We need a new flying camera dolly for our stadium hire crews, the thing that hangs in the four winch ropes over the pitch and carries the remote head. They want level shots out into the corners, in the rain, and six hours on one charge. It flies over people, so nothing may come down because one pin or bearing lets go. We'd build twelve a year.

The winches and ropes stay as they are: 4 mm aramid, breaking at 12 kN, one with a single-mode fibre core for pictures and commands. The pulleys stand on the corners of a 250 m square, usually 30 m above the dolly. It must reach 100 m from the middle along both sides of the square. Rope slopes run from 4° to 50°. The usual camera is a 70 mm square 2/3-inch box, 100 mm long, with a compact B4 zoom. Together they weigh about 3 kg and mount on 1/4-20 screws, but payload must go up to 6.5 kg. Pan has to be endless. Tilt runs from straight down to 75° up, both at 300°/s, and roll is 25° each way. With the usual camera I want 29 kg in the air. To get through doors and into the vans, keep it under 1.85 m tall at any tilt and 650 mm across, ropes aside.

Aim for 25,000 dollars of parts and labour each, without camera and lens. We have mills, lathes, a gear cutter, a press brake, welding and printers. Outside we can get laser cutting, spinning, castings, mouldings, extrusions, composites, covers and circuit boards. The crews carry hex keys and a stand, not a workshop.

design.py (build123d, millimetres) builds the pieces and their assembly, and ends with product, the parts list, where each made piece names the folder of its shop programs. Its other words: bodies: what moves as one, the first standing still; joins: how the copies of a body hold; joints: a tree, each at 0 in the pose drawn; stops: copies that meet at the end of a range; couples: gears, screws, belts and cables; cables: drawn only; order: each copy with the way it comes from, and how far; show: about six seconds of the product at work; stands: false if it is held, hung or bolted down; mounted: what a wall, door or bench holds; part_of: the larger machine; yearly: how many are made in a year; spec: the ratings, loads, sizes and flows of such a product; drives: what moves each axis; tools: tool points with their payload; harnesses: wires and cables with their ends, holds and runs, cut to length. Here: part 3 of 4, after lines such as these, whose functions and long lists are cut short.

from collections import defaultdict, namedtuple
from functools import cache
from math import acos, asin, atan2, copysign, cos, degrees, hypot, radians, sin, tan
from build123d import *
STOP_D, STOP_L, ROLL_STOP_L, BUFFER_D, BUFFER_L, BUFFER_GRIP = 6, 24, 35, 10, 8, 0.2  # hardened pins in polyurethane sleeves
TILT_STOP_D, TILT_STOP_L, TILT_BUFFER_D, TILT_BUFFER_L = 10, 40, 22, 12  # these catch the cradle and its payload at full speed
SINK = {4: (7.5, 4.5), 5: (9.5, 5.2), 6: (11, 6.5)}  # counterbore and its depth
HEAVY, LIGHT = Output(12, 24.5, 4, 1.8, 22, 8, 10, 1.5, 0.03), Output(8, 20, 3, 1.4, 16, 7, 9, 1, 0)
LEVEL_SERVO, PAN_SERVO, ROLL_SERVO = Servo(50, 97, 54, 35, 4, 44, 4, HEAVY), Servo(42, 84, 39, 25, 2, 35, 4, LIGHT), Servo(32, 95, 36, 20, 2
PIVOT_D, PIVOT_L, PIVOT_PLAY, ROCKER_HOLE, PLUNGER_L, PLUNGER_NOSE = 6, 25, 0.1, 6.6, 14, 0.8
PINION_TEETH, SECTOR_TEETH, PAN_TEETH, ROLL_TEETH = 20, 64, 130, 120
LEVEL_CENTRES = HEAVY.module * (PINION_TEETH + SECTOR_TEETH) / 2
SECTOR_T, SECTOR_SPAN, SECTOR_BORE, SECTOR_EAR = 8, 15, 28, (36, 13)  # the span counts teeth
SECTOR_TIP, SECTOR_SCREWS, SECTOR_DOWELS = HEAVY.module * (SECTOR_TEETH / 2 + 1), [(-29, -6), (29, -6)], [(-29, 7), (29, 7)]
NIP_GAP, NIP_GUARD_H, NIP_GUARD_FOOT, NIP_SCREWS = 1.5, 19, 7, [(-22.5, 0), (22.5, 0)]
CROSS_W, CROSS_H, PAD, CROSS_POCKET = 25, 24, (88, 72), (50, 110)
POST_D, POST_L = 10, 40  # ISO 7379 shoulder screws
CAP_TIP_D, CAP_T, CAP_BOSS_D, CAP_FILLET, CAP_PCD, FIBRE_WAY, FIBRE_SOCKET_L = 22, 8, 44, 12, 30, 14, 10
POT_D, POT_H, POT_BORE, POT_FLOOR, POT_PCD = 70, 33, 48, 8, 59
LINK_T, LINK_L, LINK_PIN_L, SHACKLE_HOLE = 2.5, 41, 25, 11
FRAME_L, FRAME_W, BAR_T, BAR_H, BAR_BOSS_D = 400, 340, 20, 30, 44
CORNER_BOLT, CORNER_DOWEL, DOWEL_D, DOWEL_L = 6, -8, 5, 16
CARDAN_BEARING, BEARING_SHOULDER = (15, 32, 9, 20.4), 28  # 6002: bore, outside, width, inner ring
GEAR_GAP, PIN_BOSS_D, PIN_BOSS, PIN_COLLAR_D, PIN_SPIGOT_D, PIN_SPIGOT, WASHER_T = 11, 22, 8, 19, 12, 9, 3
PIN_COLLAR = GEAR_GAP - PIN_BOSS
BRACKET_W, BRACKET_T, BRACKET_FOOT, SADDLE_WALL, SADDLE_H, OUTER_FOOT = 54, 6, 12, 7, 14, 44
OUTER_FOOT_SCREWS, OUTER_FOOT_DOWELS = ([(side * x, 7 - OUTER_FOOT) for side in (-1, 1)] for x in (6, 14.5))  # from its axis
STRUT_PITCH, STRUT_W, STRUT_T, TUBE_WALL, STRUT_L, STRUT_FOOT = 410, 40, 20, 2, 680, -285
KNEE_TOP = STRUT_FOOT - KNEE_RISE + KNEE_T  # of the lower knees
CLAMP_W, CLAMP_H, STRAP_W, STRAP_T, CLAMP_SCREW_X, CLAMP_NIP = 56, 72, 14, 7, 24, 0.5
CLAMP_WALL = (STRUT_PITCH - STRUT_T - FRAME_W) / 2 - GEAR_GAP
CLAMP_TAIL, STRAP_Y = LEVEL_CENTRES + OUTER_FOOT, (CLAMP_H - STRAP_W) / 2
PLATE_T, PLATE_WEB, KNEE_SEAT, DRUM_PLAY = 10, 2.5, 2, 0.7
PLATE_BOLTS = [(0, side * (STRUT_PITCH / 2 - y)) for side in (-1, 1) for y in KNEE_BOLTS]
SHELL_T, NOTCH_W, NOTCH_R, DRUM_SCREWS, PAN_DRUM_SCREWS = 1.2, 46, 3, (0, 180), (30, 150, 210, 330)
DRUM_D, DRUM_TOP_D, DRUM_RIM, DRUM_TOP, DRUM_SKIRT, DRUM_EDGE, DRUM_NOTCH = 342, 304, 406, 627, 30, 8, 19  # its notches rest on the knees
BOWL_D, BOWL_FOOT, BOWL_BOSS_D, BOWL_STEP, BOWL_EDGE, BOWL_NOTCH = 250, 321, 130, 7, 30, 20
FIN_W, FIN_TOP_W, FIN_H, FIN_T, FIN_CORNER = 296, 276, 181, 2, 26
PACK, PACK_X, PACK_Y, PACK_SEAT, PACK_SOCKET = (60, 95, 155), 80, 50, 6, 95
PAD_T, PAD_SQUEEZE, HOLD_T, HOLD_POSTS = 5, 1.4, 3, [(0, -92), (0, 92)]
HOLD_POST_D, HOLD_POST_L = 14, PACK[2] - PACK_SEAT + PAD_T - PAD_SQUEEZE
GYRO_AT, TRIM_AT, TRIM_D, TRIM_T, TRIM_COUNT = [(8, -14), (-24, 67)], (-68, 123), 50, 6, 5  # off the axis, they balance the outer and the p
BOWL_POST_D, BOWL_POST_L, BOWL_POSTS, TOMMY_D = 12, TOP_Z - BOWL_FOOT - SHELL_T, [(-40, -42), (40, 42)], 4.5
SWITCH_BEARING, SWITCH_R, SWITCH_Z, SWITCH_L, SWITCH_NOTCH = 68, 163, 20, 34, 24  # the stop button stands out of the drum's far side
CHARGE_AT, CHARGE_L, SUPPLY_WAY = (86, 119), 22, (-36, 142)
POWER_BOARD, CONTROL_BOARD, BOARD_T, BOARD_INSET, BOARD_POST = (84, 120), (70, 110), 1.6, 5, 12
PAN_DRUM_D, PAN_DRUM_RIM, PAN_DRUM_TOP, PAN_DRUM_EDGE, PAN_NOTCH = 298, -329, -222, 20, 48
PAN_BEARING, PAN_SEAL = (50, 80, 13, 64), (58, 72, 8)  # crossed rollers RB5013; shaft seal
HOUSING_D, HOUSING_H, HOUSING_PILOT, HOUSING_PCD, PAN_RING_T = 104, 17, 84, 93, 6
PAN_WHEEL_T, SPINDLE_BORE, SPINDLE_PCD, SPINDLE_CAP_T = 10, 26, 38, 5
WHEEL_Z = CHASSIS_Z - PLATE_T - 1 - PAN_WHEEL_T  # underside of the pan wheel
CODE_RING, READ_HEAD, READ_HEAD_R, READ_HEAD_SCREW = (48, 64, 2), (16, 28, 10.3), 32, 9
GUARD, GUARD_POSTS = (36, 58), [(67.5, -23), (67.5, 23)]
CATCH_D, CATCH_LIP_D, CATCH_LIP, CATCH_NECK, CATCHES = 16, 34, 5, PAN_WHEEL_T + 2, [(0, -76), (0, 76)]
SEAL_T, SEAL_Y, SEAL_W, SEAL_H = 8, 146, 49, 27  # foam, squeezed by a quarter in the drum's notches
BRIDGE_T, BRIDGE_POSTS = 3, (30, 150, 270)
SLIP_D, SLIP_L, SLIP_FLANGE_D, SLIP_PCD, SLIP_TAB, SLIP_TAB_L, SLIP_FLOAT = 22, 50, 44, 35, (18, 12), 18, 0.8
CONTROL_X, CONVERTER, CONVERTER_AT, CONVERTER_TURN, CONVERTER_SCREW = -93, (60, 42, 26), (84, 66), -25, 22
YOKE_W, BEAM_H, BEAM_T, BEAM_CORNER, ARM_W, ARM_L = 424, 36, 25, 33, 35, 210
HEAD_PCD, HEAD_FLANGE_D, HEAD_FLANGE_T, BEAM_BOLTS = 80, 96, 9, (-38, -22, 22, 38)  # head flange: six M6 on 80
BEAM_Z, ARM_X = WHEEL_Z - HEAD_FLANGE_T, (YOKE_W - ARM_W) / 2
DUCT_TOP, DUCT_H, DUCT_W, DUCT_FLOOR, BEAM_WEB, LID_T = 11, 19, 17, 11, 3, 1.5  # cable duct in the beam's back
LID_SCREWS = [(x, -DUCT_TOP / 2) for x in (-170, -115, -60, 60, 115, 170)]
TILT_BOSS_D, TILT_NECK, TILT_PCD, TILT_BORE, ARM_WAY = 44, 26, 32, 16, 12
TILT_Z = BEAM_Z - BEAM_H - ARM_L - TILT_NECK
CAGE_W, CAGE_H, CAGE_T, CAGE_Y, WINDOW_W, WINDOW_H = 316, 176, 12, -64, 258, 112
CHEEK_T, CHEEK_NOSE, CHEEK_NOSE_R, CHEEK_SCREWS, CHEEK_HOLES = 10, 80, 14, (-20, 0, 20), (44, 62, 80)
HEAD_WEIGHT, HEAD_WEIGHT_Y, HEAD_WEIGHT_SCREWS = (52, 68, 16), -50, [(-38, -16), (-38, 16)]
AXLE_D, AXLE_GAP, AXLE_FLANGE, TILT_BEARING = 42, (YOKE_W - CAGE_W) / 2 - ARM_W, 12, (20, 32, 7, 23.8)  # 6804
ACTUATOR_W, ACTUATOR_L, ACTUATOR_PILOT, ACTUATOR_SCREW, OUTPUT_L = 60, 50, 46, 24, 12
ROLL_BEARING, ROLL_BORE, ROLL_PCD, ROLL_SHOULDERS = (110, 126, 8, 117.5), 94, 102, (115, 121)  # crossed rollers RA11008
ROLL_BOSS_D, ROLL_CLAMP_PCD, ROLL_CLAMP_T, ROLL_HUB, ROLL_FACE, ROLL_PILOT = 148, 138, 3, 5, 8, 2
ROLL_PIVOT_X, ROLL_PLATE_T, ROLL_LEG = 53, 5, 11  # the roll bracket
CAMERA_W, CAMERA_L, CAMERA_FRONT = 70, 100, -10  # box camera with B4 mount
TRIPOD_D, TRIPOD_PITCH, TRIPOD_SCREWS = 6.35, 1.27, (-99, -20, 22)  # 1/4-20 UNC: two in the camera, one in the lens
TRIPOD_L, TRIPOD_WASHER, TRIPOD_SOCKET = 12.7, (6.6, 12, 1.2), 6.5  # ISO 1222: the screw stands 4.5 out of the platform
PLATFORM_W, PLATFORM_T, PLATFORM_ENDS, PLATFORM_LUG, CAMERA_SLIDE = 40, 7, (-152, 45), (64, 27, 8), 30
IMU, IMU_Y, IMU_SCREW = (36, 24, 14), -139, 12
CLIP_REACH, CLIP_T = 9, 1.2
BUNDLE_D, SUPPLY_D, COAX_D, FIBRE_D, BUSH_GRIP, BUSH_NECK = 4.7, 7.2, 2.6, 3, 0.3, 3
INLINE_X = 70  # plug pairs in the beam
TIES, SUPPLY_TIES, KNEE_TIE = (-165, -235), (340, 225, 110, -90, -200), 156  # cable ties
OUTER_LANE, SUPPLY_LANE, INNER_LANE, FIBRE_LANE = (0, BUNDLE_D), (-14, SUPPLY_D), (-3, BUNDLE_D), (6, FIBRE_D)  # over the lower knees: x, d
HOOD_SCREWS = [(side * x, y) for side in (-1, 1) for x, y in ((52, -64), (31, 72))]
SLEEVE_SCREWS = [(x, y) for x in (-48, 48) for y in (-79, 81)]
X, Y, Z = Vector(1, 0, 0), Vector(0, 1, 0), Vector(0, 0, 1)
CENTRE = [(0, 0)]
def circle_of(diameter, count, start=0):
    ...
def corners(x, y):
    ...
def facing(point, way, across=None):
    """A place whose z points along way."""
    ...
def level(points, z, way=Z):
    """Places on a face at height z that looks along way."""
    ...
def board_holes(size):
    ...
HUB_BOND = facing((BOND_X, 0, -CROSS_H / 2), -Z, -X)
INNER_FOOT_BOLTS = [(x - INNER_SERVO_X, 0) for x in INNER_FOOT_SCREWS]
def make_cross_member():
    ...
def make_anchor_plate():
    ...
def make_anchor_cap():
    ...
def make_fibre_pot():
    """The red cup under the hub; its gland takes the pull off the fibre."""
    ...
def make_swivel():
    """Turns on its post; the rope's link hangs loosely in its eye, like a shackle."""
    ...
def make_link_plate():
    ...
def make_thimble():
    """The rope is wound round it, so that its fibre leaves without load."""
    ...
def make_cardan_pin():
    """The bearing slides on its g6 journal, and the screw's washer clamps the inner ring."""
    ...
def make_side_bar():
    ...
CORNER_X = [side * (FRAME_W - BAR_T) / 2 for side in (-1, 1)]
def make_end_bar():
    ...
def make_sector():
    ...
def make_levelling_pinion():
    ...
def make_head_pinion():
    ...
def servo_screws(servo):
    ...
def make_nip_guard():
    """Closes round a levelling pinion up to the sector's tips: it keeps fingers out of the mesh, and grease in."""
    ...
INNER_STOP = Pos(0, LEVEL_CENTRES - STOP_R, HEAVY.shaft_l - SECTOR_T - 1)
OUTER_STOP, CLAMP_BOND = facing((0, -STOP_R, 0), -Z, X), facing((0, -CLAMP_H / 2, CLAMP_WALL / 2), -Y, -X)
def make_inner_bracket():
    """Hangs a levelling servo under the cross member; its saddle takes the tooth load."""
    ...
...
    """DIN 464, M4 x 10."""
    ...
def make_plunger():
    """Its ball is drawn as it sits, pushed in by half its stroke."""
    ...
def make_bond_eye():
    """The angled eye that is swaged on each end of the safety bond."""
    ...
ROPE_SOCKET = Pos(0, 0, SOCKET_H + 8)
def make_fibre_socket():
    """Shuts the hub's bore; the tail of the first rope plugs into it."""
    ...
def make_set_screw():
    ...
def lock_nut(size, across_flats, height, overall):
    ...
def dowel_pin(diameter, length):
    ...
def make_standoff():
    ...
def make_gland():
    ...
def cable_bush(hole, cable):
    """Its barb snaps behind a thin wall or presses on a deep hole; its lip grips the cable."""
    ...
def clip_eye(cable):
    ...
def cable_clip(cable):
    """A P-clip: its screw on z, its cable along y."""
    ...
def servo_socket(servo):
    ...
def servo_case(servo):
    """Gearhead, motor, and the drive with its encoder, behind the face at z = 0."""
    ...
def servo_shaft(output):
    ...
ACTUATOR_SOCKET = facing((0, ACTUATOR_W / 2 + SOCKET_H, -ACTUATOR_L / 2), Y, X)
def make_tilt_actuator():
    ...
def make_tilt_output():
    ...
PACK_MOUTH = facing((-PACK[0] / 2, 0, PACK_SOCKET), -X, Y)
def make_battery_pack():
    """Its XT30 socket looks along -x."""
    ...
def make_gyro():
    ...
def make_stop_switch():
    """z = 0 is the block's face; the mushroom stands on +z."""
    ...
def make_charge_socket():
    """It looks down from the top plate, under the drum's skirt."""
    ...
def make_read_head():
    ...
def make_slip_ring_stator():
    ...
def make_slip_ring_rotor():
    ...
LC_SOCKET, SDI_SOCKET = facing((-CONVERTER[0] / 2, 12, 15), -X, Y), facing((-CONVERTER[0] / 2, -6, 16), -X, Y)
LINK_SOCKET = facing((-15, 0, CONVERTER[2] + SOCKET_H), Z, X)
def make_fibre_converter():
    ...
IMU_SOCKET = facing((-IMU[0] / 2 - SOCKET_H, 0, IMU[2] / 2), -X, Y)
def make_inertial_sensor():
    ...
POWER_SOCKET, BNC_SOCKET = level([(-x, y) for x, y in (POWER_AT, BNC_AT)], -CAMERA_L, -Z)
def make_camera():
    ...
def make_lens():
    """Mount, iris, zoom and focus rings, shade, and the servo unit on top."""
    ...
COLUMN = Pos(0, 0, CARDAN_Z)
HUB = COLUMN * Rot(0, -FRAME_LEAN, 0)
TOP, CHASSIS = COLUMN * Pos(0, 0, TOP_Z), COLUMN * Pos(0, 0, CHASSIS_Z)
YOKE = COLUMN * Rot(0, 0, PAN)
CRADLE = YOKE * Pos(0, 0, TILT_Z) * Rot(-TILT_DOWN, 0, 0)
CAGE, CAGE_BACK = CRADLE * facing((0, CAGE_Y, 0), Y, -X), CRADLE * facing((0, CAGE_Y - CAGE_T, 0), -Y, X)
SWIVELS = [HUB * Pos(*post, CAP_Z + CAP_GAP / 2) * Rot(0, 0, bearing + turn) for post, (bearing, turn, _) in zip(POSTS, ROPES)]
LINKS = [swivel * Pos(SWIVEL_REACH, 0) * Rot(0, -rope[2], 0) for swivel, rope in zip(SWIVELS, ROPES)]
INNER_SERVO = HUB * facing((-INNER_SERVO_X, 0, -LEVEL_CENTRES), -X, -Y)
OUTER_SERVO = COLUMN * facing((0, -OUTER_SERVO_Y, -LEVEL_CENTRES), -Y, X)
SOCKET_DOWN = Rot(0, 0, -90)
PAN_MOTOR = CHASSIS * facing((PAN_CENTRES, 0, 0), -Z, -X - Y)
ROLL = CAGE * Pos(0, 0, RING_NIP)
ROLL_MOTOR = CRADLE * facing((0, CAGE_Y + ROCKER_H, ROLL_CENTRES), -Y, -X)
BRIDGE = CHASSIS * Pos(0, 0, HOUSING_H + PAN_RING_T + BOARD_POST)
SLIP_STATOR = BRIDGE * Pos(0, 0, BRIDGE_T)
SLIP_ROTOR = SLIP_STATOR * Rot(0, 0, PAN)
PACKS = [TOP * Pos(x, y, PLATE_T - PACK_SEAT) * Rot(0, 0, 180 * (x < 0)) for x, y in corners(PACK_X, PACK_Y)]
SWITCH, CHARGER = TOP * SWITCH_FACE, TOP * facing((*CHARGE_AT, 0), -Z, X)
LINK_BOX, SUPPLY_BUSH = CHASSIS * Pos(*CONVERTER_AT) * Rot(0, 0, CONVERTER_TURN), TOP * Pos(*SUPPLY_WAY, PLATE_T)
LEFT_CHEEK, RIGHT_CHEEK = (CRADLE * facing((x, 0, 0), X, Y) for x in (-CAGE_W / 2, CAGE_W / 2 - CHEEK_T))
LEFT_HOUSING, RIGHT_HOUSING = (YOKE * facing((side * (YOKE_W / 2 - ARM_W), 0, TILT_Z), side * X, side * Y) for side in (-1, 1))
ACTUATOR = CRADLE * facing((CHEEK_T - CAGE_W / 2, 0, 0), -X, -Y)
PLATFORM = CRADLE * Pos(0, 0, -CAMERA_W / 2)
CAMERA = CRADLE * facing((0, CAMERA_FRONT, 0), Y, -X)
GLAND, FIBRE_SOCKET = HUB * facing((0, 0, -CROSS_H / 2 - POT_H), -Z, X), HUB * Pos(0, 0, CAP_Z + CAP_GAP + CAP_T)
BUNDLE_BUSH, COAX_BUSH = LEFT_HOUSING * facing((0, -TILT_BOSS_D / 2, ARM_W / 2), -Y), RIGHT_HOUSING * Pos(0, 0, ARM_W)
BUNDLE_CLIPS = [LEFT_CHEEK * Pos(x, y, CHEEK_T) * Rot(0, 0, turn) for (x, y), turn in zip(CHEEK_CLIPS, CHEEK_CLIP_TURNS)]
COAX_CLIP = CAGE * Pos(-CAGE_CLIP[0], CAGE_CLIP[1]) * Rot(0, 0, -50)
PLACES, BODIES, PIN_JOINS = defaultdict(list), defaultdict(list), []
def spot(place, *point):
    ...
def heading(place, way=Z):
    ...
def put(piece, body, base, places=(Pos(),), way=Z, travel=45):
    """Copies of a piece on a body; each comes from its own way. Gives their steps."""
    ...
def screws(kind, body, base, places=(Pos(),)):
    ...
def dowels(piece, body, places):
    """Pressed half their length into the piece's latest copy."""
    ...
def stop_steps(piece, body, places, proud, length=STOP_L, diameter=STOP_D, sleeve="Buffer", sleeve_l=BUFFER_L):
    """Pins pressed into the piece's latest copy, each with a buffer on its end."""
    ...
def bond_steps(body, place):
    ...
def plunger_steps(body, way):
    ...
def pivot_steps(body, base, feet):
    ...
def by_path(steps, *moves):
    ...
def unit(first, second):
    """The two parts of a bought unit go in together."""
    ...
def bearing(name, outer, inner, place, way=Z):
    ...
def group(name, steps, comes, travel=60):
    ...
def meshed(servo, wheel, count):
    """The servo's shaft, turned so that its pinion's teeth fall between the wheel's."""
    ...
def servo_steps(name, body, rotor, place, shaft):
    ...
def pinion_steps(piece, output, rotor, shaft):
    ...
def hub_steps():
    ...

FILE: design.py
def bar_steps(piece, bar, driven):
    steps = put(piece, "frame", bar) + bearing("Cardan bearing", "frame", "hub" if piece == "End bar" else "column", bar * Pos(0, 0, BAR_T - CARDAN_BEARING[2]))
    if piece == "End bar":
        steps += dowels(piece, "frame", level([(x, CORNER_DOWEL) for x in CORNER_X], BAR_T))
    if driven:
        steps += dowels(piece, "frame", level(SECTOR_DOWELS, BAR_T))
        steps += put("Sector", "frame", bar * Pos(0, 0, BAR_T)) + screws("Cap screw M5x12", "frame", bar, level(SECTOR_SCREWS, BAR_T + SECTOR_T - SINK[5][1]))
    return steps


def pin_place(bar):
    return bar * facing((0, 0, BAR_T + PIN_COLLAR), -Z, X)


def pin_screw_steps(body, bar):
    washer = pin_place(bar) * Pos(0, 0, PIN_COLLAR + CARDAN_BEARING[2])
    steps = put("Pin washer", body, washer) + screws("Cap screw M6x35", body, washer * Pos(0, 0, WASHER_T))
    return by_path(steps, [47 * v for v in heading(washer)], [90 * v for v in heading(bar, -Y)])


def levelling_steps(name, bracket, body, place, bar):
    shaft = meshed(place, bar, SECTOR_TEETH)
    steps = servo_steps("Levelling servo", body, f"{name} pinion", place * SOCKET_DOWN, shaft) + pinion_steps("Levelling pinion", HEAVY, f"{name} pinion", shaft)
    steps += put(bracket, body, place, travel=70) + screws("Cap screw M4x12", body, place, level(servo_screws(LEVEL_SERVO), BRACKET_T))
    steps += put("Nip guard", body, place * Pos(0, 0, BRACKET_T)) + screws("Cap screw M3x12", body, place, level(NIP_SCREWS, BRACKET_T + NIP_GUARD_FOOT))
    return group(f"{name} drive", steps, heading(place, -Y))


CLAMPS = [COLUMN * facing((0, side * (FRAME_W / 2 + GEAR_GAP), 0), side * Y, -side * X) for side in (-1, 1)]


def cardan_steps():
    right, left = (HUB * facing((side * FRAME_L / 2, 0, 0), -side * X, -side * Y) for side in (1, -1))
    near, far = (HUB * facing((0, side * (FRAME_W / 2 - BAR_T), 0), side * Y, -side * X) for side in (-1, 1))
    steps = put("Cardan pin", "hub", Pos(), [pin_place(right), pin_place(left)])
    steps += group("right bar", bar_steps("End bar", right, False), heading(right, -Z))
    steps += group("near bar", bar_steps("Side bar", near, True), heading(right)) + group("far bar", bar_steps("Side bar", far, False), heading(right))
    steps += group("left bar", bar_steps("End bar", left, True), heading(left, -Z))
    for bar in (right, left):
        steps += screws("Cap screw M6x25", "frame", bar, level([(x, CORNER_BOLT) for x in CORNER_X], SINK[6][1], -Z)) + pin_screw_steps("hub", bar)
    doweled = put("Drive clamp", "column", CLAMPS[0]) + dowels("Drive clamp", "column", level([(x, y - LEVEL_CENTRES) for x, y in OUTER_FOOT_DOWELS], 0, -Z))
    doweled += stop_steps("Drive clamp", "column", [OUTER_STOP], GEAR_GAP - 0.5)
    for clamp, bar in ((group("near clamp", doweled, heading(CLAMPS[0])), near), (put("Strut clamp", "column", CLAMPS[1]), far)):
        steps += put("Cardan pin", "column", pin_place(bar), way=-Z) + clamp + pin_screw_steps("column", bar)
    steps += levelling_steps("inner", "Inner bracket", "hub", INNER_SERVO, left)
    steps += screws("Cap screw M5x30", "hub", HUB, level(INNER_FOOT_BOLTS, CROSS_H / 2 - SINK[5][1]))
    steps += stop_steps("Inner bracket", "hub", [INNER_STOP], BUFFER_L + 0.5)
    steps += bond_steps("hub", HUB * HUB_BOND) + bond_steps("column", CLAMPS[1] * CLAMP_BOND)
    steps += by_path(levelling_steps("outer", "Outer bracket", "column", OUTER_SERVO, near), [0, DOWEL_L / 2 + 2, 0], [0, 0, -70])
    return steps + screws("Cap screw M5x35", "column", OUTER_SERVO, level(OUTER_FOOT_SCREWS, 0, -Z))


def strut_steps():
    steps = []
    for name, turn, clamp in zip(("near strut", "far strut"), (0, 180), CLAMPS):
        strut = COLUMN * Rot(0, 0, turn) * Pos(0, -STRUT_PITCH / 2, STRUT_FOOT)
        parts = put("Strut", "column", strut) + put("Knee", "column", strut, [Rot(0, 180, 0), Pos(0, 0, STRUT_L)]) + screws("Button screw M6x16", "column", strut, STRUT_HOLES)
        parts += screws("Cap screw M5x50", "column", strut * SLIP_BOLT) + put("Lock nut M5", "column", strut * SLIP_BOLT, level(CENTRE, -STRUT_W, -Z))
        steps += group(name, parts, heading(clamp)) + put("Clamp strap", "column", clamp, level([(0, -STRAP_Y), (0, STRAP_Y)], CLAMP_WALL + STRUT_T))
        steps += screws("Cap screw M4x16", "column", clamp, level(corners(CLAMP_SCREW_X, STRAP_Y), CLAMP_WALL + STRUT_T + STRAP_T))
    return steps


def board_steps(piece, size, base):
    steps = put("Standoff", "column", base, level(board_holes(size), 0)) + put(piece, "column", base * Pos(0, 0, BOARD_POST))
    return steps + screws("Button screw M3x8", "column", base, level(board_holes(size), BOARD_POST + BOARD_T))


def pan_steps():
    spindle, top, rocker = YOKE * Pos(0, 0, WHEEL_Z), CHASSIS * Pos(0, 0, HOUSING_H), CHASSIS * PAN_ROCKER
    cap, shaft = spindle * Pos(0, 0, SPINDLE_H), meshed(PAN_MOTOR, spindle, PAN_TEETH)
    steps = put("Pan chassis", "column", CHASSIS * Pos(0, 0, -PLATE_T))
    drive = servo_steps("Pan servo", "column", "pan pinion", PAN_MOTOR, shaft) + pinion_steps("Head pinion", LIGHT, "pan pinion", shaft) + put("Pan rocker", "column", rocker, travel=60)
    drive += screws("Cap screw M4x12", "column", rocker, level(PAN_SERVO_SCREWS, PLATE_T - SINK[4][1])) + plunger_steps("column", rocker * PAN_PLUNGER)
    steps += group("pan drive", drive, [0, 0, 1]) + pivot_steps("column", CHASSIS, PAN_PIVOTS)
    steps += put("Pan housing", "column", CHASSIS) + put("Fibre converter", "column", LINK_BOX)
    steps += screws("Cap screw M4x12", "column", CHASSIS, level(CONVERTER_SCREWS, SINK[4][1] - PLATE_T, -Z))
    steps += bearing("Pan bearing", "column", "yoke", top * Pos(0, 0, -PAN_BEARING[2])) + put("Pan clamp ring", "column", top)
    steps += screws("Cap screw M4x30", "column", top, level(circle_of(HOUSING_PCD, 6), PAN_RING_T))
    steps += put("Pan seal", "column", CHASSIS * Pos(0, 0, 1 - PLATE_T), way=-Z) + put("Pan spindle", "yoke", spindle, way=-Z) + put("Spindle cap", "yoke", cap)
    steps += screws("Cap screw M4x16", "yoke", cap, level(circle_of(SPINDLE_PCD, 4), SPINDLE_CAP_T + CODE_RING[2])) + put("Code ring", "yoke", cap * Pos(0, 0, SPINDLE_CAP_T))
    steps += put("Head catch", "column", CHASSIS, level(CATCHES, -PLATE_T), way=-Z) + screws("Cap screw M6x20", "column", CHASSIS, level(CATCHES, 0))
    guard = CHASSIS * Pos(0, 0, -PLATE_T - BOARD_POST - LID_T)
    steps += put("Standoff", "column", CHASSIS, level(GUARD_POSTS, -PLATE_T, -Z)) + put("Pinion guard", "column", guard, way=-Z)
    steps += screws("Button screw M3x8", "column", guard, level(GUARD_POSTS, 0, -Z))
    steps += put("Standoff", "column", top, level(BRIDGE_HOLES, PAN_RING_T))
    bridge = put("Slip ring bridge", "column", BRIDGE) + put("Read head", "column", BRIDGE * Pos(-READ_HEAD_R, 0), way=-Z)
    bridge += screws("Button screw M3x8", "column", BRIDGE, level(READ_HEAD_HOLES, BRIDGE_T))
    steps += group("bridge", bridge, [0, 0, 1]) + screws("Button screw M3x8", "column", BRIDGE, level(BRIDGE_HOLES, BRIDGE_T))
    steps += unit(put("Slip ring stator", "column", SLIP_STATOR, travel=80), put("Slip ring rotor", "yoke", SLIP_ROTOR))
    steps += screws("Button screw M3x8", "column", SLIP_STATOR, level(circle_of(SLIP_PCD, 3), 3)) + board_steps("Control board", CONTROL_BOARD, CHASSIS * Pos(CONTROL_X, 0))
    return group("pan unit", steps, [0, 0, -1], 120) + screws("Cap screw M6x20", "column", CHASSIS, level(PLATE_BOLTS, -PLATE_T, -Z))


def top_steps():
    hold = TOP * Pos(0, 0, PLATE_T + HOLD_POST_L)
    steps = put("Top plate", "column", TOP) + screws("Cap screw M6x20", "column", TOP, level(PLATE_BOLTS, PLATE_T))
    steps += put("Battery post", "column", TOP, level(HOLD_POSTS, PLATE_T)) + screws("Cap screw M6x20", "column", TOP, level(HOLD_POSTS, 0, -Z))
    steps += put("Bowl post", "column", TOP, level(BOWL_POSTS, -BOWL_POST_L), way=-Z, travel=110) + screws("Cap screw M6x20", "column", TOP, level(BOWL_POSTS, PLATE_T))
    steps += put("Gyro", "column", TOP, GYROS, way=-Z, travel=110) + screws("Cap screw M5x20", "column", TOP, GYRO_HOLES)
    for k in range(TRIM_COUNT):
        steps += put("Trim weight", "column", TOP * Pos(*TRIM_AT, PLATE_T + k * TRIM_T))
    steps += screws("Cap screw M6x40", "column", TOP * Pos(*TRIM_AT, PLATE_T + TRIM_COUNT * TRIM_T))
    steps += put("Switch block", "column", SWITCH, way=Y) + screws("Cap screw M4x16", "column", TOP, SWITCH_BOLTS) + put("Stop switch", "column", SWITCH)
    steps += put("Charge socket", "column", CHARGER) + put("Supply bush", "column", SUPPLY_BUSH)
    steps += board_steps("Power board", POWER_BOARD, TOP * Pos(0, 0, PLATE_T)) + put("Battery pack", "column", Pos(), PACKS, travel=170)
    strap = put("Battery strap", "column", hold) + put("Battery pad", "column", hold, level(corners(PACK_X, PACK_Y), 0, -Z))
    return steps + group("hold-down", strap, [0, 0, 1]) + screws("Button screw M6x16", "column", hold, level(HOLD_POSTS, HOLD_T))


BEAM = YOKE * facing((0, -BEAM_T / 2, BEAM_Z), Y, -X)
ARMS = [YOKE * Pos(side * ARM_X, 0, TILT_Z + TILT_NECK) for side in (-1, 1)]


def yoke_steps():
    flange, bolts = YOKE * Pos(0, 0, BEAM_Z), [(x, 0) for x in BEAM_BOLTS]
    steps = put("Yoke beam", "yoke", BEAM) + put("Yoke flange", "yoke", flange)
    steps += screws("Cap screw M5x22", "yoke", flange, level(bolts, HEAD_FLANGE_T - SINK[5][1]))
    steps += by_path(put("Lock nut M5", "yoke", flange, level(bolts, -DUCT_TOP, -Z)), [0, 0, -9], [30 * v for v in heading(YOKE, Y)])
    for arm in ARMS:
        steps += put("Yoke arm", "yoke", arm, way=-Z) + screws("Button screw M5x10", "yoke", arm, ARM_TOP_HOLES)
    return group("yoke", steps, [0, 0, -1]) + screws("Cap screw M6x18", "yoke", flange, level(circle_of(HEAD_PCD, 6, 30), 0, -Z))


def cradle_steps():
    shaft, rocker = meshed(ROLL_MOTOR, CAGE, ROLL_TEETH), ROLL_MOTOR * Rot(0, 0, 180)
    steps = put("Cradle frame", "cradle", CAGE) + dowels("Cradle frame", "cradle", level(CHEEK_PINS, 0))
    roll_pins, roll_buffers = stop_steps("Cradle frame", "cradle", level(ROLL_STOPS, 0), LUG_Y + PLATFORM_LUG[2] - CAGE_Y, ROLL_STOP_L)
    steps += [roll_pins] + bearing("Roll bearing", "cradle", "camera", ROLL * Pos(0, 0, -ROLL_BEARING[2]))
    steps += put("Roll clamp ring", "cradle", ROLL) + screws("Cap screw M4x12", "cradle", ROLL, level(ROLL_CLAMP_SCREWS, ROLL_CLAMP_T)) + [roll_buffers]
    steps += put("Roll ring", "camera", ROLL, way=-Z) + put("Roll wheel", "camera", ROLL) + screws("Cap screw M4x22", "camera", ROLL, level(ROLL_SCREWS[2:], ROLL_HUB + ROLL_FACE))
    steps += put("Camera platform", "camera", PLATFORM, way=Y, travel=110) + screws("Cap screw M4x30", "camera", ROLL, level(ROLL_SCREWS[:2], ROLL_HUB + ROLL_FACE + PLATFORM_LUG[2]))
    drive = put("Roll bracket", "cradle", rocker) + servo_steps("Roll servo", "cradle", "roll pinion", ROLL_MOTOR, shaft)
    drive += screws("Cap screw M3x10", "cradle", ROLL_MOTOR, level(servo_screws(ROLL_SERVO), ROLL_PLATE_T)) + pinion_steps("Head pinion", LIGHT, "roll pinion", shaft)
    steps += group("roll drive", drive + plunger_steps("cradle", rocker * ROLL_PLUNGER), heading(CAGE)) + pivot_steps("cradle", CAGE, level(ROLL_PIVOTS, 0))
    left = put("Drive cheek", "cradle", LEFT_CHEEK)
    tilt_pins, tilt_buffers = stop_steps("Drive cheek", "cradle", TILT_STOPS, TILT_STOP_L - CHEEK_T, TILT_STOP_L, TILT_STOP_D, "Tilt buffer", TILT_BUFFER_L)
    left += [tilt_pins] + unit(put("Tilt actuator", "cradle", ACTUATOR, way=-Z), put("Tilt output", "yoke", LEFT_HOUSING * Pos(0, 0, -AXLE_GAP - CHEEK_T)))
    left += screws("Cap screw M4x16", "cradle", ACTUATOR, level(corners(ACTUATOR_SCREW, ACTUATOR_SCREW), CHEEK_T)) + [tilt_buffers]
    for clip in BUNDLE_CLIPS:
        left += put("Bundle clip", "cradle", clip) + screws("Button screw M4x10", "cradle", clip * Pos(0, 0, CLIP_T))
    right = put("Idler cheek", "cradle", RIGHT_CHEEK) + bearing("Tilt bearing", "cradle", "yoke", RIGHT_CHEEK * Pos(0, 0, CHEEK_T - TILT_BEARING[2]))
    weight = RIGHT_CHEEK * Pos(0, 0, CHEEK_T)
    right += put("Head weight", "cradle", weight) + screws("Cap screw M5x20", "cradle", weight, level(HEAD_WEIGHT_SCREWS, HEAD_WEIGHT[2] - SINK[5][1]))
    steps += group("left cheek", left, heading(CAGE)) + group("right cheek", right, heading(CAGE)) + screws("Cap screw M5x25", "cradle", CAGE_BACK, level(CHEEK_BOLTS, 0))
    steps += put("Coax clip", "cradle", COAX_CLIP) + screws("Button screw M4x10", "cradle", COAX_CLIP * Pos(0, 0, CLIP_T))
    for axle, housing, screw in (("Drive axle", LEFT_HOUSING, "Cap screw M4x40"), ("Idler axle", RIGHT_HOUSING, "Cap screw M4x25")):
        steps += put(axle, "yoke", housing * Rot(180, 0, 0), way=-Z) + put("Tilt housing", "yoke", housing) + screws(screw, "yoke", housing, level(TILT_SCREWS, TILT_SCREW_SEAT))
    steps += put("Bundle bush", "yoke", BUNDLE_BUSH) + put("Coax bush", "yoke", COAX_BUSH)
    return group("cradle", steps, [0, 0, -1]) + screws("Button screw M4x10", "yoke", Pos(), [arm * hole for arm in ARMS for hole in ARM_FOOT_HOLES])


def payload_steps():
    steps = put("Camera", "camera", CAMERA, way=-Z, travel=140) + put("Lens", "camera", CAMERA, travel=80)
    slots = level([(0, y) for y in TRIPOD_SCREWS], -PLATFORM_T, -Z)
    steps += put("Tripod washer", "camera", PLATFORM, slots, travel=18) + put("Tripod screw", "camera", PLATFORM * Pos(0, 0, -TRIPOD_WASHER[2]), slots, travel=18)
    steps += put("Inertial sensor", "camera", PLATFORM * Pos(0, IMU_Y))
    return steps + screws("Cap screw M3x12", "camera", PLATFORM, level([(side * IMU_SCREW, IMU_Y) for side in (-1, 1)], -PLATFORM_T, -Z))


def cover_steps():
    drum, pan_drum = (COLUMN * Pos(0, 0, top - SHELL_T) * Rot(180, 0, 0) for top in (DRUM_TOP, PAN_DRUM_TOP))
    steps = put("Beam lid", "yoke", BEAM * Pos(0, 0, BEAM_T), way=-Y) + screws("Button screw M3x8", "yoke", BEAM, level(LID_SCREWS, BEAM_T + LID_T))
    for cover, band, face, holes, travel in (("Camera hood", "Hood hoop", CAGE_BACK, HOOD_SCREWS, 110), ("Lens sleeve", "Sleeve hoop", CAGE, SLEEVE_SCREWS, 300)):
        steps += group(cover.lower(), put(cover, "cradle", face) + put(band, "cradle", face, way=-Z), heading(face), travel)
        steps += screws("Cap screw M3x18", "cradle", face, level(holes, -CAGE_T, -Z))
    for piece, side in (("Near seal", -1), ("Far seal", 1)):
        steps += put(piece, "column", COLUMN * facing((0, side * SEAL_Y + SEAL_T / 2, KNEE_TOP), -Y, X), way=Y)
    steps += by_path(put("Pan drum", "column", pan_drum), [0, 0, 102], [320, 0, 0]) + screws("Button screw M4x10", "column", pan_drum, PAN_DRUM_HOLES)
    steps += put("Bowl", "column", TOP * Pos(0, 0, -BOWL_POST_L), way=-Z, travel=110) + screws("Button screw M5x10", "column", COLUMN, level(BOWL_POSTS, BOWL_FOOT, -Z))
    cap = put("Battery drum", "column", drum)
    for piece, place in zip(("Cross fin", "Keel fin"), FINS):
        cap += put(piece, "column", drum * place, way=Y, travel=FIN_H + 10) + screws("Button screw M4x10", "column", drum * place, FIN_HOLES)
        cap += put("Lock nut M4", "column", drum * place, [hole * facing((0, 0, -FIN_T - SHELL_T), -Z) for hole in FIN_HOLES])
    return steps + group("finned drum", cap, [0, 0, 1], 220) + put("Thumb screw", "column", drum, DRUM_HOLES)


ORDER = hub_steps() + cardan_steps() + strut_steps() + pan_steps() + top_steps() + yoke_steps() + cradle_steps() + payload_steps() + cover_steps()


# ================================================================ Wiring

def plug(copy, by, place, **more):
    """A harness end; it comes out along the place's z."""
    return {"on": copy, "by": by, "at": spot(place), "out": heading(place), "row": heading(place, X), **more}

def header(board, reference, **more):
    return {"board": f"{board} board-1", "ref": reference, **more}


def hold(place, point, along, **by):
    return {**by, "at": spot(place, *point), "along": heading(place, along)}


def wires(a, b, lines, amps, first=(1, 1)):
    """The first two lines carry the supply."""
    return [[net, f"{a}.{first[0] + k}", f"{b}.{first[1] + k}", size, amps if k < 2 else 0.05] for k, (net, size) in enumerate(lines)]


def cores(gauge, *nets, jacket="silicone"):
    colours = {"GND": "black", "+12V": "orange", "AUX": "violet", "ENABLE": "grey", "CANH": "yellow", "CANL": "green", "SSI_CLK": "white", "SSI_DATA": "blue", "TX": "white", "RX": "blue"}
    return [(net, f"AWG{gauge} {jacket} {colours.get(net, 'red')}") for net in nets]


def harness(name, after, a, b, via, cover=None, holds=None, **lines):
    return {"name": name, "after": after, "ends": {"a": a, "b": b}, "holds": holds or {}, "runs": [{"via": ["a", *via, "b"], **({"cover": cover} if cover else {})}], **lines}


def strut_ties(side, x, d):
    """Down the inner face of a strut and over its lower knee."""
    number, face = (3 + side) // 2, side * ((STRUT_PITCH - STRUT_T - d) / 2)
    return {"t1": hold(COLUMN, (x, face, TIES[0]), -Z, tie=f"Strut-{number}"), "t2": hold(COLUMN, (x, face, TIES[1]), -Z, tie=f"Strut-{number}"),
            "knee": hold(COLUMN, (x, side * KNEE_TIE, KNEE_TOP + d / 2), -side * Y, tie=f"Knee-{2 * number - 1}")}


CAN = cores(26, "CANH", "CANL")
DRIVE_CORES, CAMERA_CORES = cores(20, "+24V_J5", "GND", jacket="PTFE") + CAN, cores(24, "+12V", "GND")
COAX, WHITE = {"kind": "75 ohm coax RG179", "d": COAX_D, "from": "a", "to": "b"}, "white housing for 12 V"
FIBRE = {"kind": "black single-mode field fibre", "colour": "black", "d": FIBRE_D, "from": "a", "to": "b"}
ROTOR_END = SLIP_ROTOR * facing((0, 0, -SLIP_L - SLIP_TAB_L), -Z, X)


def head_wires(a, b):
    return wires(a, b, cores(18, "+24V_J5", "GND", jacket="PTFE") + CAN, 3.6) + wires(a, b, CAMERA_CORES, 1.7, (5, 5))


def ring_leads(copy, place):
    return plug(copy, "lead", place, pins={str(k): spot(place, *p) for k, p in enumerate(circle_of(3.6, 6), 1)})


def post_tie(side, z=95):
    return {"post": hold(TOP, (side * (HOLD_POST_D + SUPPLY_D) / 2, HOLD_POSTS[1][1], z), Z, tie="Battery post-2")}


def servo_harness(name, end, outlet, via, cover, holds):
    outlet_end = header("Control", outlet, keyed="all servo outlets carry the same bus")
    return harness(name, "@pan unit", end, outlet_end, via, cover, holds, wires=wires("a", "b", cores(20, f"+24V_{outlet}", "GND") + CAN, 3.3))


def power_harnesses():
    inlet, outlet = "any pack fits any inlet", "both gyro outlets are alike"
    under_board = [160, spot(TOP, 10, 5, PLATE_T + 4), spot(TOP, 16, 62, PLATE_T + 4), spot(TOP, 18, 70, 40)]
    packs = [harness(f"Pack {k}", "Battery pack-4", plug(f"Battery pack-{k}", "XT30", pack * PACK_MOUTH, keyed=inlet), header("Power", f"J{k}", keyed=inlet),
                     [length], "twisted", wires=wires("a", "b", cores(16, f"PACK{k}", "GND"), 7.8)) for k, (pack, length) in enumerate(zip(PACKS, (100, 100, 135, 135)), 1)]
    gyros = [harness(f"Gyro {k}", "Power board-1", plug(f"Gyro-{k}", "lead", TOP * gyro, pitch=1.5), header("Power", f"J{6 + k}", keyed=outlet),
                     way, "twisted", wires=wires("a", "b", cores(24, "GYRO", "GND"), 0.4)) for k, (gyro, way) in enumerate(zip(GYROS, (under_board, [75])), 1)]
    stop = harness("Stop", "Power board-1", header("Power", "J5", keyed="red housing"), plug("Stop switch-1", "spade 4.8", SWITCH * facing((0, 0, -SWITCH_L), -Z, X), pitch=8),
                   [94, "post", 125], "twisted", post_tie(1), wires=wires("a", "b", cores(18, "FUSED", "AUX"), 2.2))
    charge = harness("Charge", "Power board-1", header("Power", "J9", keyed="blue housing"), plug("Charge socket-1", "solder", CHARGER * facing((0, 0, -CHARGE_L), -Z, X), pitch=5),
                     [160, "post", 175], "twisted", post_tie(1, 120), wires=wires("a", "b", cores(18, "CHARGER", "GND"), 5))
    holds = {**post_tie(-1), "bush": hold(SUPPLY_BUSH, (0, 0, 0), -Z, by="Supply bush-1"), "knee": strut_ties(1, *SUPPLY_LANE)["knee"],
             **{f"t{k}": hold(COLUMN, (-(STRUT_W + SUPPLY_D) / 2, STRUT_PITCH / 2, z), -Z, tie="Strut-2") for k, z in enumerate(SUPPLY_TIES, 1)}}
    way = [84, "post", 150, "bush", 125, "t1", 116, "t2", 116, "t3", 205, spot(COLUMN, -CLAMP_W / 2 - 6, STRUT_PITCH / 2, 0), "t4", 111, "t5", 125, spot(COLUMN, -24, 186, -268), "knee",
           180, spot(CHASSIS, -30, 120, 26), spot(CHASSIS, -85, 75, 62)]
    lines = [("AUX", 16, 1.3), ("+24V", 14, 6.8), ("+24V", 14, 6.8), ("ENABLE", 16, 0.05), ("GND", 14, 7.5), ("GND", 14, 7.5)]  # net, gauge, amps
    supply = harness("Supply", "Power board-1", header("Power", "J6", fitted_in_place=True), header("Control", "J1"), way, "sleeve", holds,
                     wires=[wire for pin, (net, gauge, amps) in enumerate(lines, 1) for wire in wires("a", "b", cores(gauge, net, jacket="PTFE"), amps, (pin, pin))])
    return [*packs, *gyros, stop, charge, supply]


def column_harnesses():
    down, past = SOCKET_DOWN * servo_socket(LEVEL_SERVO), ["t1", 71, "t2", 88, "knee"]
    return [
        servo_harness("Inner servo", plug("Levelling servo-1", "lead", INNER_SERVO * down, pitch=1.5), "J4",
                      [320, spot(COLUMN, -40, 50, -170), spot(COLUMN, -12, 150, -120), *past, 170, spot(CHASSIS, -16, 116, 32), spot(CHASSIS, -62, 72, 56)], "sleeve", strut_ties(1, *INNER_LANE)),
        servo_harness("Outer servo", plug("Levelling servo-2", "lead", OUTER_SERVO * down, pitch=1.5), "J3",
                      [175, *past, 180, spot(CHASSIS, -20, -118, 26), spot(CHASSIS, -78, -70, 56)], "sleeve", strut_ties(-1, *OUTER_LANE)),
        servo_harness("Pan servo", plug("Pan servo-1", "Micro-Fit 2x2", PAN_MOTOR * servo_socket(PAN_SERVO)), "J2", [165, spot(CHASSIS, 10, -48, 70), spot(CHASSIS, -55, -48, 60)], "braid", {}),
        harness("Encoder", "@pan unit", plug("Read head-1", "lead", BRIDGE * facing((-READ_HEAD_R - READ_HEAD[0] / 2, 0, -READ_HEAD[2] / 2), -X, Y), pitch=1.3), header("Control", "J6"),
                [62, spot(CHASSIS, -58, -3, 31), spot(CHASSIS, -70, -9, 42)], "twisted", wires=wires("a", "b", cores(26, "+3V3", "GND", "SSI_CLK", "SSI_DATA"), 0.06)),
        harness("Converter", "@pan unit", plug("Fibre converter-1", "Micro-Fit 2x2", LINK_BOX * LINK_SOCKET, keyed=WHITE), header("Control", "J7"),
                [185, spot(CHASSIS, 0, 44, 54)], "twisted", wires=wires("a", "b", CAMERA_CORES + cores(26, "TX", "RX"), 0.4)),
        harness("Slip ring feed", "@pan unit", header("Control", "J5"), ring_leads("Slip ring stator-1", SLIP_STATOR * Pos(-4, 0, 3)), [100], "twisted", wires=head_wires("a", "b")),
        harness("Video", "@pan unit", plug("Slip ring stator-1", "lead", SLIP_STATOR * Pos(5, 0, 3)), plug("Fibre converter-1", "BNC", LINK_BOX * SDI_SOCKET),
                [165, spot(CHASSIS, 2, 30, 76), spot(CHASSIS, -2, 82, 46)], cables=[COAX]),
    ]


def fibre_harnesses():
    """The first rope's fibre core leaves it, sleeved, behind the thimble and plugs into the hub. The socket's pigtail is fused to the dolly's fibre in the pot."""
    rope_end = {"by": "open", "body": "link 1", "at": spot(LINKS[0], LINK_L - 21, 5, 21), "out": heading(LINKS[0])}
    splice = {"by": "splice", "body": "hub", "after": "Fibre socket-1", **hold(HUB, (0, 0, -(CROSS_H + POT_H) / 2), -Z)}
    down = [28.5, "gland", 315, spot(COLUMN, 14, 55, -135), spot(COLUMN, 8, 145, -118), "t1", 70, "t2", 85, "knee", 62]
    return [harness("Rope tail", "@pan unit", rope_end, plug("Fibre socket-1", "push-pull 1", FIBRE_SOCKET * ROPE_SOCKET), [300, spot(HUB, 65, 50, 195)], cables=[FIBRE]),
            harness("Pigtail", "Fibre socket-1", plug("Fibre socket-1", "lead", FIBRE_SOCKET * facing((0, 0, -FIBRE_SOCKET_L), -Z, X)), splice, [96.5], cables=[FIBRE]),
            harness("Fibre", "@pan unit", splice, plug("Fibre converter-1", "LC", LINK_BOX * LC_SOCKET), down,
                    holds={"gland": hold(GLAND, (0, 0, 12), Z, by="Gland-1"), **strut_ties(1, *FIBRE_LANE)}, cables=[FIBRE])]


def down_arm(side):
    """Along the beam's duct and down into an arm."""
    return [spot(YOKE, side * (ARM_X - 30), 5, BEAM_Z - 20), spot(YOKE, side * ARM_X, 4, BEAM_Z - 60), spot(YOKE, side * (ARM_X - 2), 0, TILT_Z + 30)]


def inline_pair(by, side, upper, lower):
    """Two plugs in the beam's duct, where the head parts from the slip ring."""
    at = {"by": by, "body": "yoke", "at": spot(YOKE, side * INLINE_X, 2, BEAM_Z - DUCT_TOP - DUCT_H / 2), "row": heading(YOKE, Y)}
    return {**at, "out": heading(YOKE, -side * X), "mates": lower}, {**at, "out": heading(YOKE, side * X), "mates": upper}


def head_harnesses():
    bundle, coax = inline_pair("Micro-Fit 2x3", -1, "Slip ring tail.b", "Head.ring"), inline_pair("SMA", 1, "Slip ring coax.b", "Head video.a")
    tails = [harness("Slip ring tail", "@yoke", ring_leads("Slip ring rotor-1", ROTOR_END * Pos(-3, 0)), bundle[0], [72], "twisted", wires=head_wires("a", "b")),
             harness("Slip ring coax", "@yoke", plug("Slip ring rotor-1", "lead", ROTOR_END * Pos(3, 0)), coax[0], [65], cables=[COAX])]
    ends = {"ring": bundle[1],
            "fork": {"by": "splice", "body": "cradle", "pitch": 1.5, "row": heading(CRADLE, Y), **hold(CRADLE, (-128, -46, 46), (1, 0, 1))},  # sealed crimp splices
            "tilt": plug("Tilt actuator-1", "push-pull 4", ACTUATOR * ACTUATOR_SOCKET * Rot(0, 0, 90), fitted_in_place=True, exit=heading(CRADLE, -Y), keyed="another key than the camera's"),
            "roll": plug("Roll servo-1", "Micro-Fit 2x2", ROLL_MOTOR * servo_socket(ROLL_SERVO), fitted_in_place=True),
            "imu": plug("Inertial sensor-1", "Micro-Fit 2x2", PLATFORM * Pos(0, IMU_Y) * IMU_SOCKET, fitted_in_place=True, keyed=WHITE),
            "camera": plug("Camera-1", "push-pull 4", CAMERA * POWER_SOCKET * Rot(0, 0, 90), fitted_in_place=True, exit=heading(CRADLE, -X))}
    holds = {"bush": hold(BUNDLE_BUSH, (0, 0, 0), Z, by="Bundle bush-1"),
             **{f"c{k}": hold(clip, clip_eye(BUNDLE_D), way, by=f"Bundle clip-{k}") for k, (clip, way) in enumerate(zip(BUNDLE_CLIPS, (Y, -Y)), 1)},
             "tie": hold(CRADLE, (-CAMERA_W / 2 - 2, -104, 0), -Y, tie="Camera-1")}
    trunk = ["ring", 390, *down_arm(-1), "bush", 200, spot(YOKE, -170, -28, TILT_Z - 100), "c1", 51, "c2", 38, "fork"]
    branches = [["fork", 48, "tilt"],
                ["fork", 200, spot(CRADLE, -88, -70, 48), spot(CRADLE, -67, -56, 45), spot(CRADLE, -54, 10, 60), "roll"],
                ["fork", 145, spot(CRADLE, -100, -58, 24), spot(CRADLE, -84, -76, -8), "tie"], ["tie", 55, "camera"], ["tie", 60, spot(CRADLE, -48, -124, -14), "imu"]]
    head = {"name": "Head", "after": "Inertial sensor-1", "ends": ends, "holds": holds,
            "runs": [{"via": trunk, "cover": "braid"}, *[{"via": branch, "cover": "braid"} for branch in branches]],
            "wires": [*head_wires("ring", "fork"), *wires("fork", "tilt", DRIVE_CORES, 1.7), *wires("fork", "roll", DRIVE_CORES, 1.9),
                      *[wire for end, amps in (("imu", 0.1), ("camera", 1.6)) for wire in wires("fork", end, CAMERA_CORES, amps, (5, 1)) + wires("fork", end, CAN, 0.05, (3, 3))]]}
    video = harness("Head video", "Inertial sensor-1", coax[1],
                    plug("Camera-1", "BNC", CAMERA * BNC_SOCKET, exit=heading(CRADLE, (1, 0, -1)), fitted_in_place=True),
                    [370, *down_arm(1), "bush", 300, spot(CRADLE, 250, -15, -48), spot(CRADLE, 190, -50, -102), "clip", 165, spot(CRADLE, 80, -72, -40), spot(CRADLE, 56, -105, -24)],
                    holds={"bush": hold(COAX_BUSH, (0, 0, 0), Z, by="Coax bush-1"), "clip": hold(COAX_CLIP, clip_eye(COAX_D), Y, by="Coax clip-1")}, cables=[COAX])
    return [*tails, head, video]


HARNESSES = power_harnesses() + column_harnesses() + fibre_harnesses() + head_harnesses()

if __name__ == "__main__":
    assembly = Compound(children=[
        *[place * make_cross_member() for place in PLACES["Cross member"]],  # Cross member
        *[place * make_anchor_plate() for place in PLACES["Anchor plate"]],  # Anchor plate
        *[place * make_anchor_cap() for place in PLACES["Anchor cap"]],  # Anchor cap
        *[place * make_fibre_pot() for place in PLACES["Fibre pot"]],  # Fibre pot
        *[place * make_gland() for place in PLACES["Gland"]],  # Gland
        *[place * make_fibre_socket() for place in PLACES["Fibre socket"]],  # Fibre socket
        *[place * make_thimble() for place in PLACES["Thimble"]],  # Thimble
        *[place * make_link_plate() for place in PLACES["Link plate"]],  # Link plate
        *[place * make_swivel() for place in PLACES["Swivel"]],  # Swivel
        *[place * shoulder_screw(POST_D, LINK_PIN_L) for place in PLACES["Link pin"]],  # Link pin
        *[place * shoulder_screw(POST_D, POST_L) for place in PLACES["Swivel post"]],  # Swivel post
        *[place * make_cardan_pin() for place in PLACES["Cardan pin"]],  # Cardan pin
        *[place * make_end_bar() for place in PLACES["End bar"]],  # End bar
        *[place * outer_ring(CARDAN_BEARING) for place in PLACES["Cardan bearing outer"]],  # Cardan bearing outer
        *[place * inner_ring(CARDAN_BEARING) for place in PLACES["Cardan bearing inner"]],  # Cardan bearing inner
        *[place * dowel_pin(DOWEL_D, DOWEL_L) for place in PLACES["Dowel"]],  # Dowel
        *[place * make_side_bar() for place in PLACES["Side bar"]],  # Side bar
        *[place * make_sector() for place in PLACES["Sector"]],  # Sector
        *[place * ring(6.4, 17, WASHER_T) for place in PLACES["Pin washer"]],  # Pin washer
        *[place * make_drive_clamp() for place in PLACES["Drive clamp"]],  # Drive clamp
        *[place * make_strut_clamp() for place in PLACES["Strut clamp"]],  # Strut clamp
        *[place * servo_case(LEVEL_SERVO) for place in PLACES["Levelling servo"]],  # Levelling servo
        *[place * servo_shaft(HEAVY) for place in PLACES["Levelling servo shaft"]],  # Levelling servo shaft
        *[place * make_levelling_pinion() for place in PLACES["Levelling pinion"]],  # Levelling pinion
        *[place * make_inner_bracket() for place in PLACES["Inner bracket"]],  # Inner bracket
        *[place * make_outer_bracket() for place in PLACES["Outer bracket"]],  # Outer bracket
        *[place * make_nip_guard() for place in PLACES["Nip guard"]],  # Nip guard
        *[place * dowel_pin(STOP_D, STOP_L) for place in PLACES["Stop pin 6x24"]],  # Stop pin 6x24
        *[place * dowel_pin(STOP_D, ROLL_STOP_L) for place in PLACES["Stop pin 6x35"]],  # Stop pin 6x35
        *[place * dowel_pin(TILT_STOP_D, TILT_STOP_L) for place in PLACES["Stop pin 10x40"]],  # Stop pin 10x40
        *[place * ring(STOP_D - BUFFER_GRIP, BUFFER_D, BUFFER_L) for place in PLACES["Buffer"]],  # Buffer
        *[place * ring(TILT_STOP_D - BUFFER_GRIP, TILT_BUFFER_D, TILT_BUFFER_L) for place in PLACES["Tilt buffer"]],  # Tilt buffer
        *[place * make_bond_eye() for place in PLACES["Bond eye"]],  # Bond eye
        *[place * make_strut() for place in PLACES["Strut"]],  # Strut
        *[place * make_knee() for place in PLACES["Knee"]],  # Knee
        *[place * make_clamp_strap() for place in PLACES["Clamp strap"]],  # Clamp strap
        *[place * make_pan_chassis() for place in PLACES["Pan chassis"]],  # Pan chassis
        *[place * make_pan_rocker() for place in PLACES["Pan rocker"]],  # Pan rocker
        *[place * shoulder_screw(PIVOT_D, PIVOT_L) for place in PLACES["Rocker screw"]],  # Rocker screw
        *[place * make_plunger() for place in PLACES["Spring plunger"]],  # Spring plunger
        *[place * make_pan_housing() for place in PLACES["Pan housing"]],  # Pan housing
        *[place * servo_case(PAN_SERVO) for place in PLACES["Pan servo"]],  # Pan servo
        *[place * servo_shaft(LIGHT) for place in PLACES["Pan servo shaft"]],  # Pan servo shaft
        *[place * make_head_pinion() for place in PLACES["Head pinion"]],  # Head pinion
        *[place * make_fibre_converter() for place in PLACES["Fibre converter"]],  # Fibre converter
        *[place * outer_ring(PAN_BEARING) for place in PLACES["Pan bearing outer"]],  # Pan bearing outer
        *[place * inner_ring(PAN_BEARING) for place in PLACES["Pan bearing inner"]],  # Pan bearing inner
        *[place * make_pan_clamp_ring() for place in PLACES["Pan clamp ring"]],  # Pan clamp ring
        *[place * ring(*PAN_SEAL) for place in PLACES["Pan seal"]],  # Pan seal
        *[place * make_pan_spindle() for place in PLACES["Pan spindle"]],  # Pan spindle
        *[place * make_spindle_cap() for place in PLACES["Spindle cap"]],  # Spindle cap
        *[place * ring(*CODE_RING) for place in PLACES["Code ring"]],  # Code ring
        *[place * make_head_catch() for place in PLACES["Head catch"]],  # Head catch
        *[place * make_standoff() for place in PLACES["Standoff"]],  # Standoff
        *[place * make_pinion_guard() for place in PLACES["Pinion guard"]],  # Pinion guard
        *[place * make_slip_ring_bridge() for place in PLACES["Slip ring bridge"]],  # Slip ring bridge
        *[place * make_read_head() for place in PLACES["Read head"]],  # Read head
        *[place * make_slip_ring_stator() for place in PLACES["Slip ring stator"]],  # Slip ring stator
        *[place * make_slip_ring_rotor() for place in PLACES["Slip ring rotor"]],  # Slip ring rotor
        *[place * make_control_board() for place in PLACES["Control board"]],  # Control board
        *[place * make_top_plate() for place in PLACES["Top plate"]],  # Top plate
        *[place * make_battery_post() for place in PLACES["Battery post"]],  # Battery post
        *[place * make_gyro() for place in PLACES["Gyro"]],  # Gyro
        *[place * make_bowl_post() for place in PLACES["Bowl post"]],  # Bowl post
        *[place * make_trim_weight() for place in PLACES["Trim weight"]],  # Trim weight
        *[place * make_switch_block() for place in PLACES["Switch block"]],  # Switch block
        *[place * make_stop_switch() for place in PLACES["Stop switch"]],  # Stop switch
        *[place * make_charge_socket() for place in PLACES["Charge socket"]],  # Charge socket
        *[place * cable_bush(ARM_WAY, SUPPLY_D) for place in PLACES["Supply bush"]],  # Supply bush
        *[place * make_power_board() for place in PLACES["Power board"]],  # Power board
        *[place * make_battery_pack() for place in PLACES["Battery pack"]],  # Battery pack
        *[place * make_battery_strap() for place in PLACES["Battery strap"]],  # Battery strap
        *[place * make_battery_pad() for place in PLACES["Battery pad"]],  # Battery pad
        *[place * make_yoke_beam() for place in PLACES["Yoke beam"]],  # Yoke beam
        *[place * make_yoke_flange() for place in PLACES["Yoke flange"]],  # Yoke flange
        *[place * make_yoke_arm() for place in PLACES["Yoke arm"]],  # Yoke arm
        *[place * make_cradle_frame() for place in PLACES["Cradle frame"]],  # Cradle frame
        *[place * outer_ring(ROLL_BEARING) for place in PLACES["Roll bearing outer"]],  # Roll bearing outer
        *[place * inner_ring(ROLL_BEARING) for place in PLACES["Roll bearing inner"]],  # Roll bearing inner
        *[place * make_roll_clamp_ring() for place in PLACES["Roll clamp ring"]],  # Roll clamp ring
        *[place * make_roll_ring() for place in PLACES["Roll ring"]],  # Roll ring
        *[place * make_roll_wheel() for place in PLACES["Roll wheel"]],  # Roll wheel
        *[place * make_camera_platform() for place in PLACES["Camera platform"]],  # Camera platform
        *[place * make_roll_bracket() for place in PLACES["Roll bracket"]],  # Roll bracket
        *[place * servo_case(ROLL_SERVO) for place in PLACES["Roll servo"]],  # Roll servo
        *[place * servo_shaft(LIGHT) for place in PLACES["Roll servo shaft"]],  # Roll servo shaft
        *[place * make_drive_cheek() for place in PLACES["Drive cheek"]],  # Drive cheek
        *[place * make_tilt_actuator() for place in PLACES["Tilt actuator"]],  # Tilt actuator
        *[place * make_tilt_output() for place in PLACES["Tilt output"]],  # Tilt output
        *[place * cable_clip(BUNDLE_D) for place in PLACES["Bundle clip"]],  # Bundle clip
        *[place * make_idler_cheek() for place in PLACES["Idler cheek"]],  # Idler cheek
        *[place * make_head_weight() for place in PLACES["Head weight"]],  # Head weight
        *[place * outer_ring(TILT_BEARING) for place in PLACES["Tilt bearing outer"]],  # Tilt bearing outer
        *[place * inner_ring(TILT_BEARING) for place in PLACES["Tilt bearing inner"]],  # Tilt bearing inner
        *[place * cable_clip(COAX_D) for place in PLACES["Coax clip"]],  # Coax clip
        *[place * make_drive_axle() for place in PLACES["Drive axle"]],  # Drive axle
        *[place * make_tilt_housing() for place in PLACES["Tilt housing"]],  # Tilt housing
        *[place * make_idler_axle() for place in PLACES["Idler axle"]],  # Idler axle
        *[place * cable_bush(ARM_WAY, BUNDLE_D) for place in PLACES["Bundle bush"]],  # Bundle bush
        *[place * cable_bush(TILT_BORE, COAX_D) for place in PLACES["Coax bush"]],  # Coax bush
        *[place * make_camera() for place in PLACES["Camera"]],  # Camera
        *[place * make_lens() for place in PLACES["Lens"]],  # Lens
        *[place * ring(*TRIPOD_WASHER) for place in PLACES["Tripod washer"]],  # Tripod washer
        *[place * cap_screw(TRIPOD_D, TRIPOD_L) for place in PLACES["Tripod screw"]],  # Tripod screw
        *[place * make_inertial_sensor() for place in PLACES["Inertial sensor"]],  # Inertial sensor
        *[place * make_beam_lid() for place in PLACES["Beam lid"]],  # Beam lid
        *[place * make_camera_hood() for place in PLACES["Camera hood"]],  # Camera hood
        *[place * make_hood_hoop() for place in PLACES["Hood hoop"]],  # Hood hoop
        *[place * make_lens_sleeve() for place in PLACES["Lens sleeve"]],  # Lens sleeve
        *[place * make_sleeve_hoop() for place in PLACES["Sleeve hoop"]],  # Sleeve hoop
        *[place * make_near_seal() for place in PLACES["Near seal"]],  # Near seal
        *[place * make_far_seal() for place in PLACES["Far seal"]],  # Far seal
        *[place * make_pan_drum() for place in PLACES["Pan drum"]],  # Pan drum
        *[place * make_bowl() for place in PLACES["Bowl"]],  # Bowl
        *[place * make_battery_drum() for place in PLACES["Battery drum"]],  # Battery drum
        *[place * make_cross_fin() for place in PLACES["Cross fin"]],  # Cross fin
        *[place * make_keel_fin() for place in PLACES["Keel fin"]],  # Keel fin
        *[place * make_thumb_screw() for place in PLACES["Thumb screw"]],  # Thumb screw
        *[place * button_screw(3, 8) for place in PLACES["Button screw M3x8"]],  # Button screw M3x8
        *[place * button_screw(4, 10) for place in PLACES["Button screw M4x10"]],  # Button screw M4x10
        *[place * button_screw(5, 10) for place in PLACES["Button screw M5x10"]],  # Button screw M5x10
        *[place * button_screw(6, 16) for place in PLACES["Button screw M6x16"]],  # Button screw M6x16
        *[place * cap_screw(3, 10) for place in PLACES["Cap screw M3x10"]],  # Cap screw M3x10
        *[place * cap_screw(3, 12) for place in PLACES["Cap screw M3x12"]],  # Cap screw M3x12
        *[place * cap_screw(3, 18) for place in PLACES["Cap screw M3x18"]],  # Cap screw M3x18
        *[place * cap_screw(4, 12) for place in PLACES["Cap screw M4x12"]],  # Cap screw M4x12
        *[place * cap_screw(4, 16) for place in PLACES["Cap screw M4x16"]],  # Cap screw M4x16
        *[place * cap_screw(4, 22) for place in PLACES["Cap screw M4x22"]],  # Cap screw M4x22
        *[place * cap_screw(4, 25) for place in PLACES["Cap screw M4x25"]],  # Cap screw M4x25
        *[place * cap_screw(4, 30) for place in PLACES["Cap screw M4x30"]],  # Cap screw M4x30
        *[place * cap_screw(4, 35) for place in PLACES["Cap screw M4x35"]],  # Cap screw M4x35
        *[place * cap_screw(4, 40) for place in PLACES["Cap screw M4x40"]],  # Cap screw M4x40
        *[place * cap_screw(5, 12) for place in PLACES["Cap screw M5x12"]],  # Cap screw M5x12
        *[place * cap_screw(5, 20) for place in PLACES["Cap screw M5x20"]],  # Cap screw M5x20
        *[place * cap_screw(5, 22) for place in PLACES["Cap screw M5x22"]],  # Cap screw M5x22
        *[place * cap_screw(5, 25) for place in PLACES["Cap screw M5x25"]],  # Cap screw M5x25
        *[place * cap_screw(5, 30) for place in PLACES["Cap screw M5x30"]],  # Cap screw M5x30
        *[place * cap_screw(5, 35) for place in PLACES["Cap screw M5x35"]],  # Cap screw M5x35
        *[place * cap_screw(5, 50) for place in PLACES["Cap screw M5x50"]],  # Cap screw M5x50
        *[place * cap_screw(5, 60) for place in PLACES["Cap screw M5x60"]],  # Cap screw M5x60
        *[place * cap_screw(6, 18) for place in PLACES["Cap screw M6x18"]],  # Cap screw M6x18
        *[place * cap_screw(6, 20) for place in PLACES["Cap screw M6x20"]],  # Cap screw M6x20
        *[place * cap_screw(6, 25) for place in PLACES["Cap screw M6x25"]],  # Cap screw M6x25
        *[place * cap_screw(6, 35) for place in PLACES["Cap screw M6x35"]],  # Cap screw M6x35
        *[place * cap_screw(6, 40) for place in PLACES["Cap screw M6x40"]],  # Cap screw M6x40
        *[place * lock_nut(4, 7, 3.2, 5) for place in PLACES["Lock nut M4"]],  # Lock nut M4

        *[place * lock_nut(5, 8, 4.7, 6.2) for place in PLACES["Lock nut M5"]],  # Lock nut M5
        *[place * lock_nut(8, 13, 6.8, 9.2) for place in PLACES["Lock nut M8"]],  # Lock nut M8
        *[place * make_set_screw() for place in PLACES["Set screw M3x4"]],  # Set screw M3x4
    ])


# ================================================================ The product

AL6061, AL7075, AL5052, AL1050 = "aluminium 6061-T6", "aluminium 7075-T6", "aluminium 5052-H32", "aluminium 1050-H14"
BLACK, GREY = "#26272a anodised aluminium", "#6c6f76 anodised aluminium"
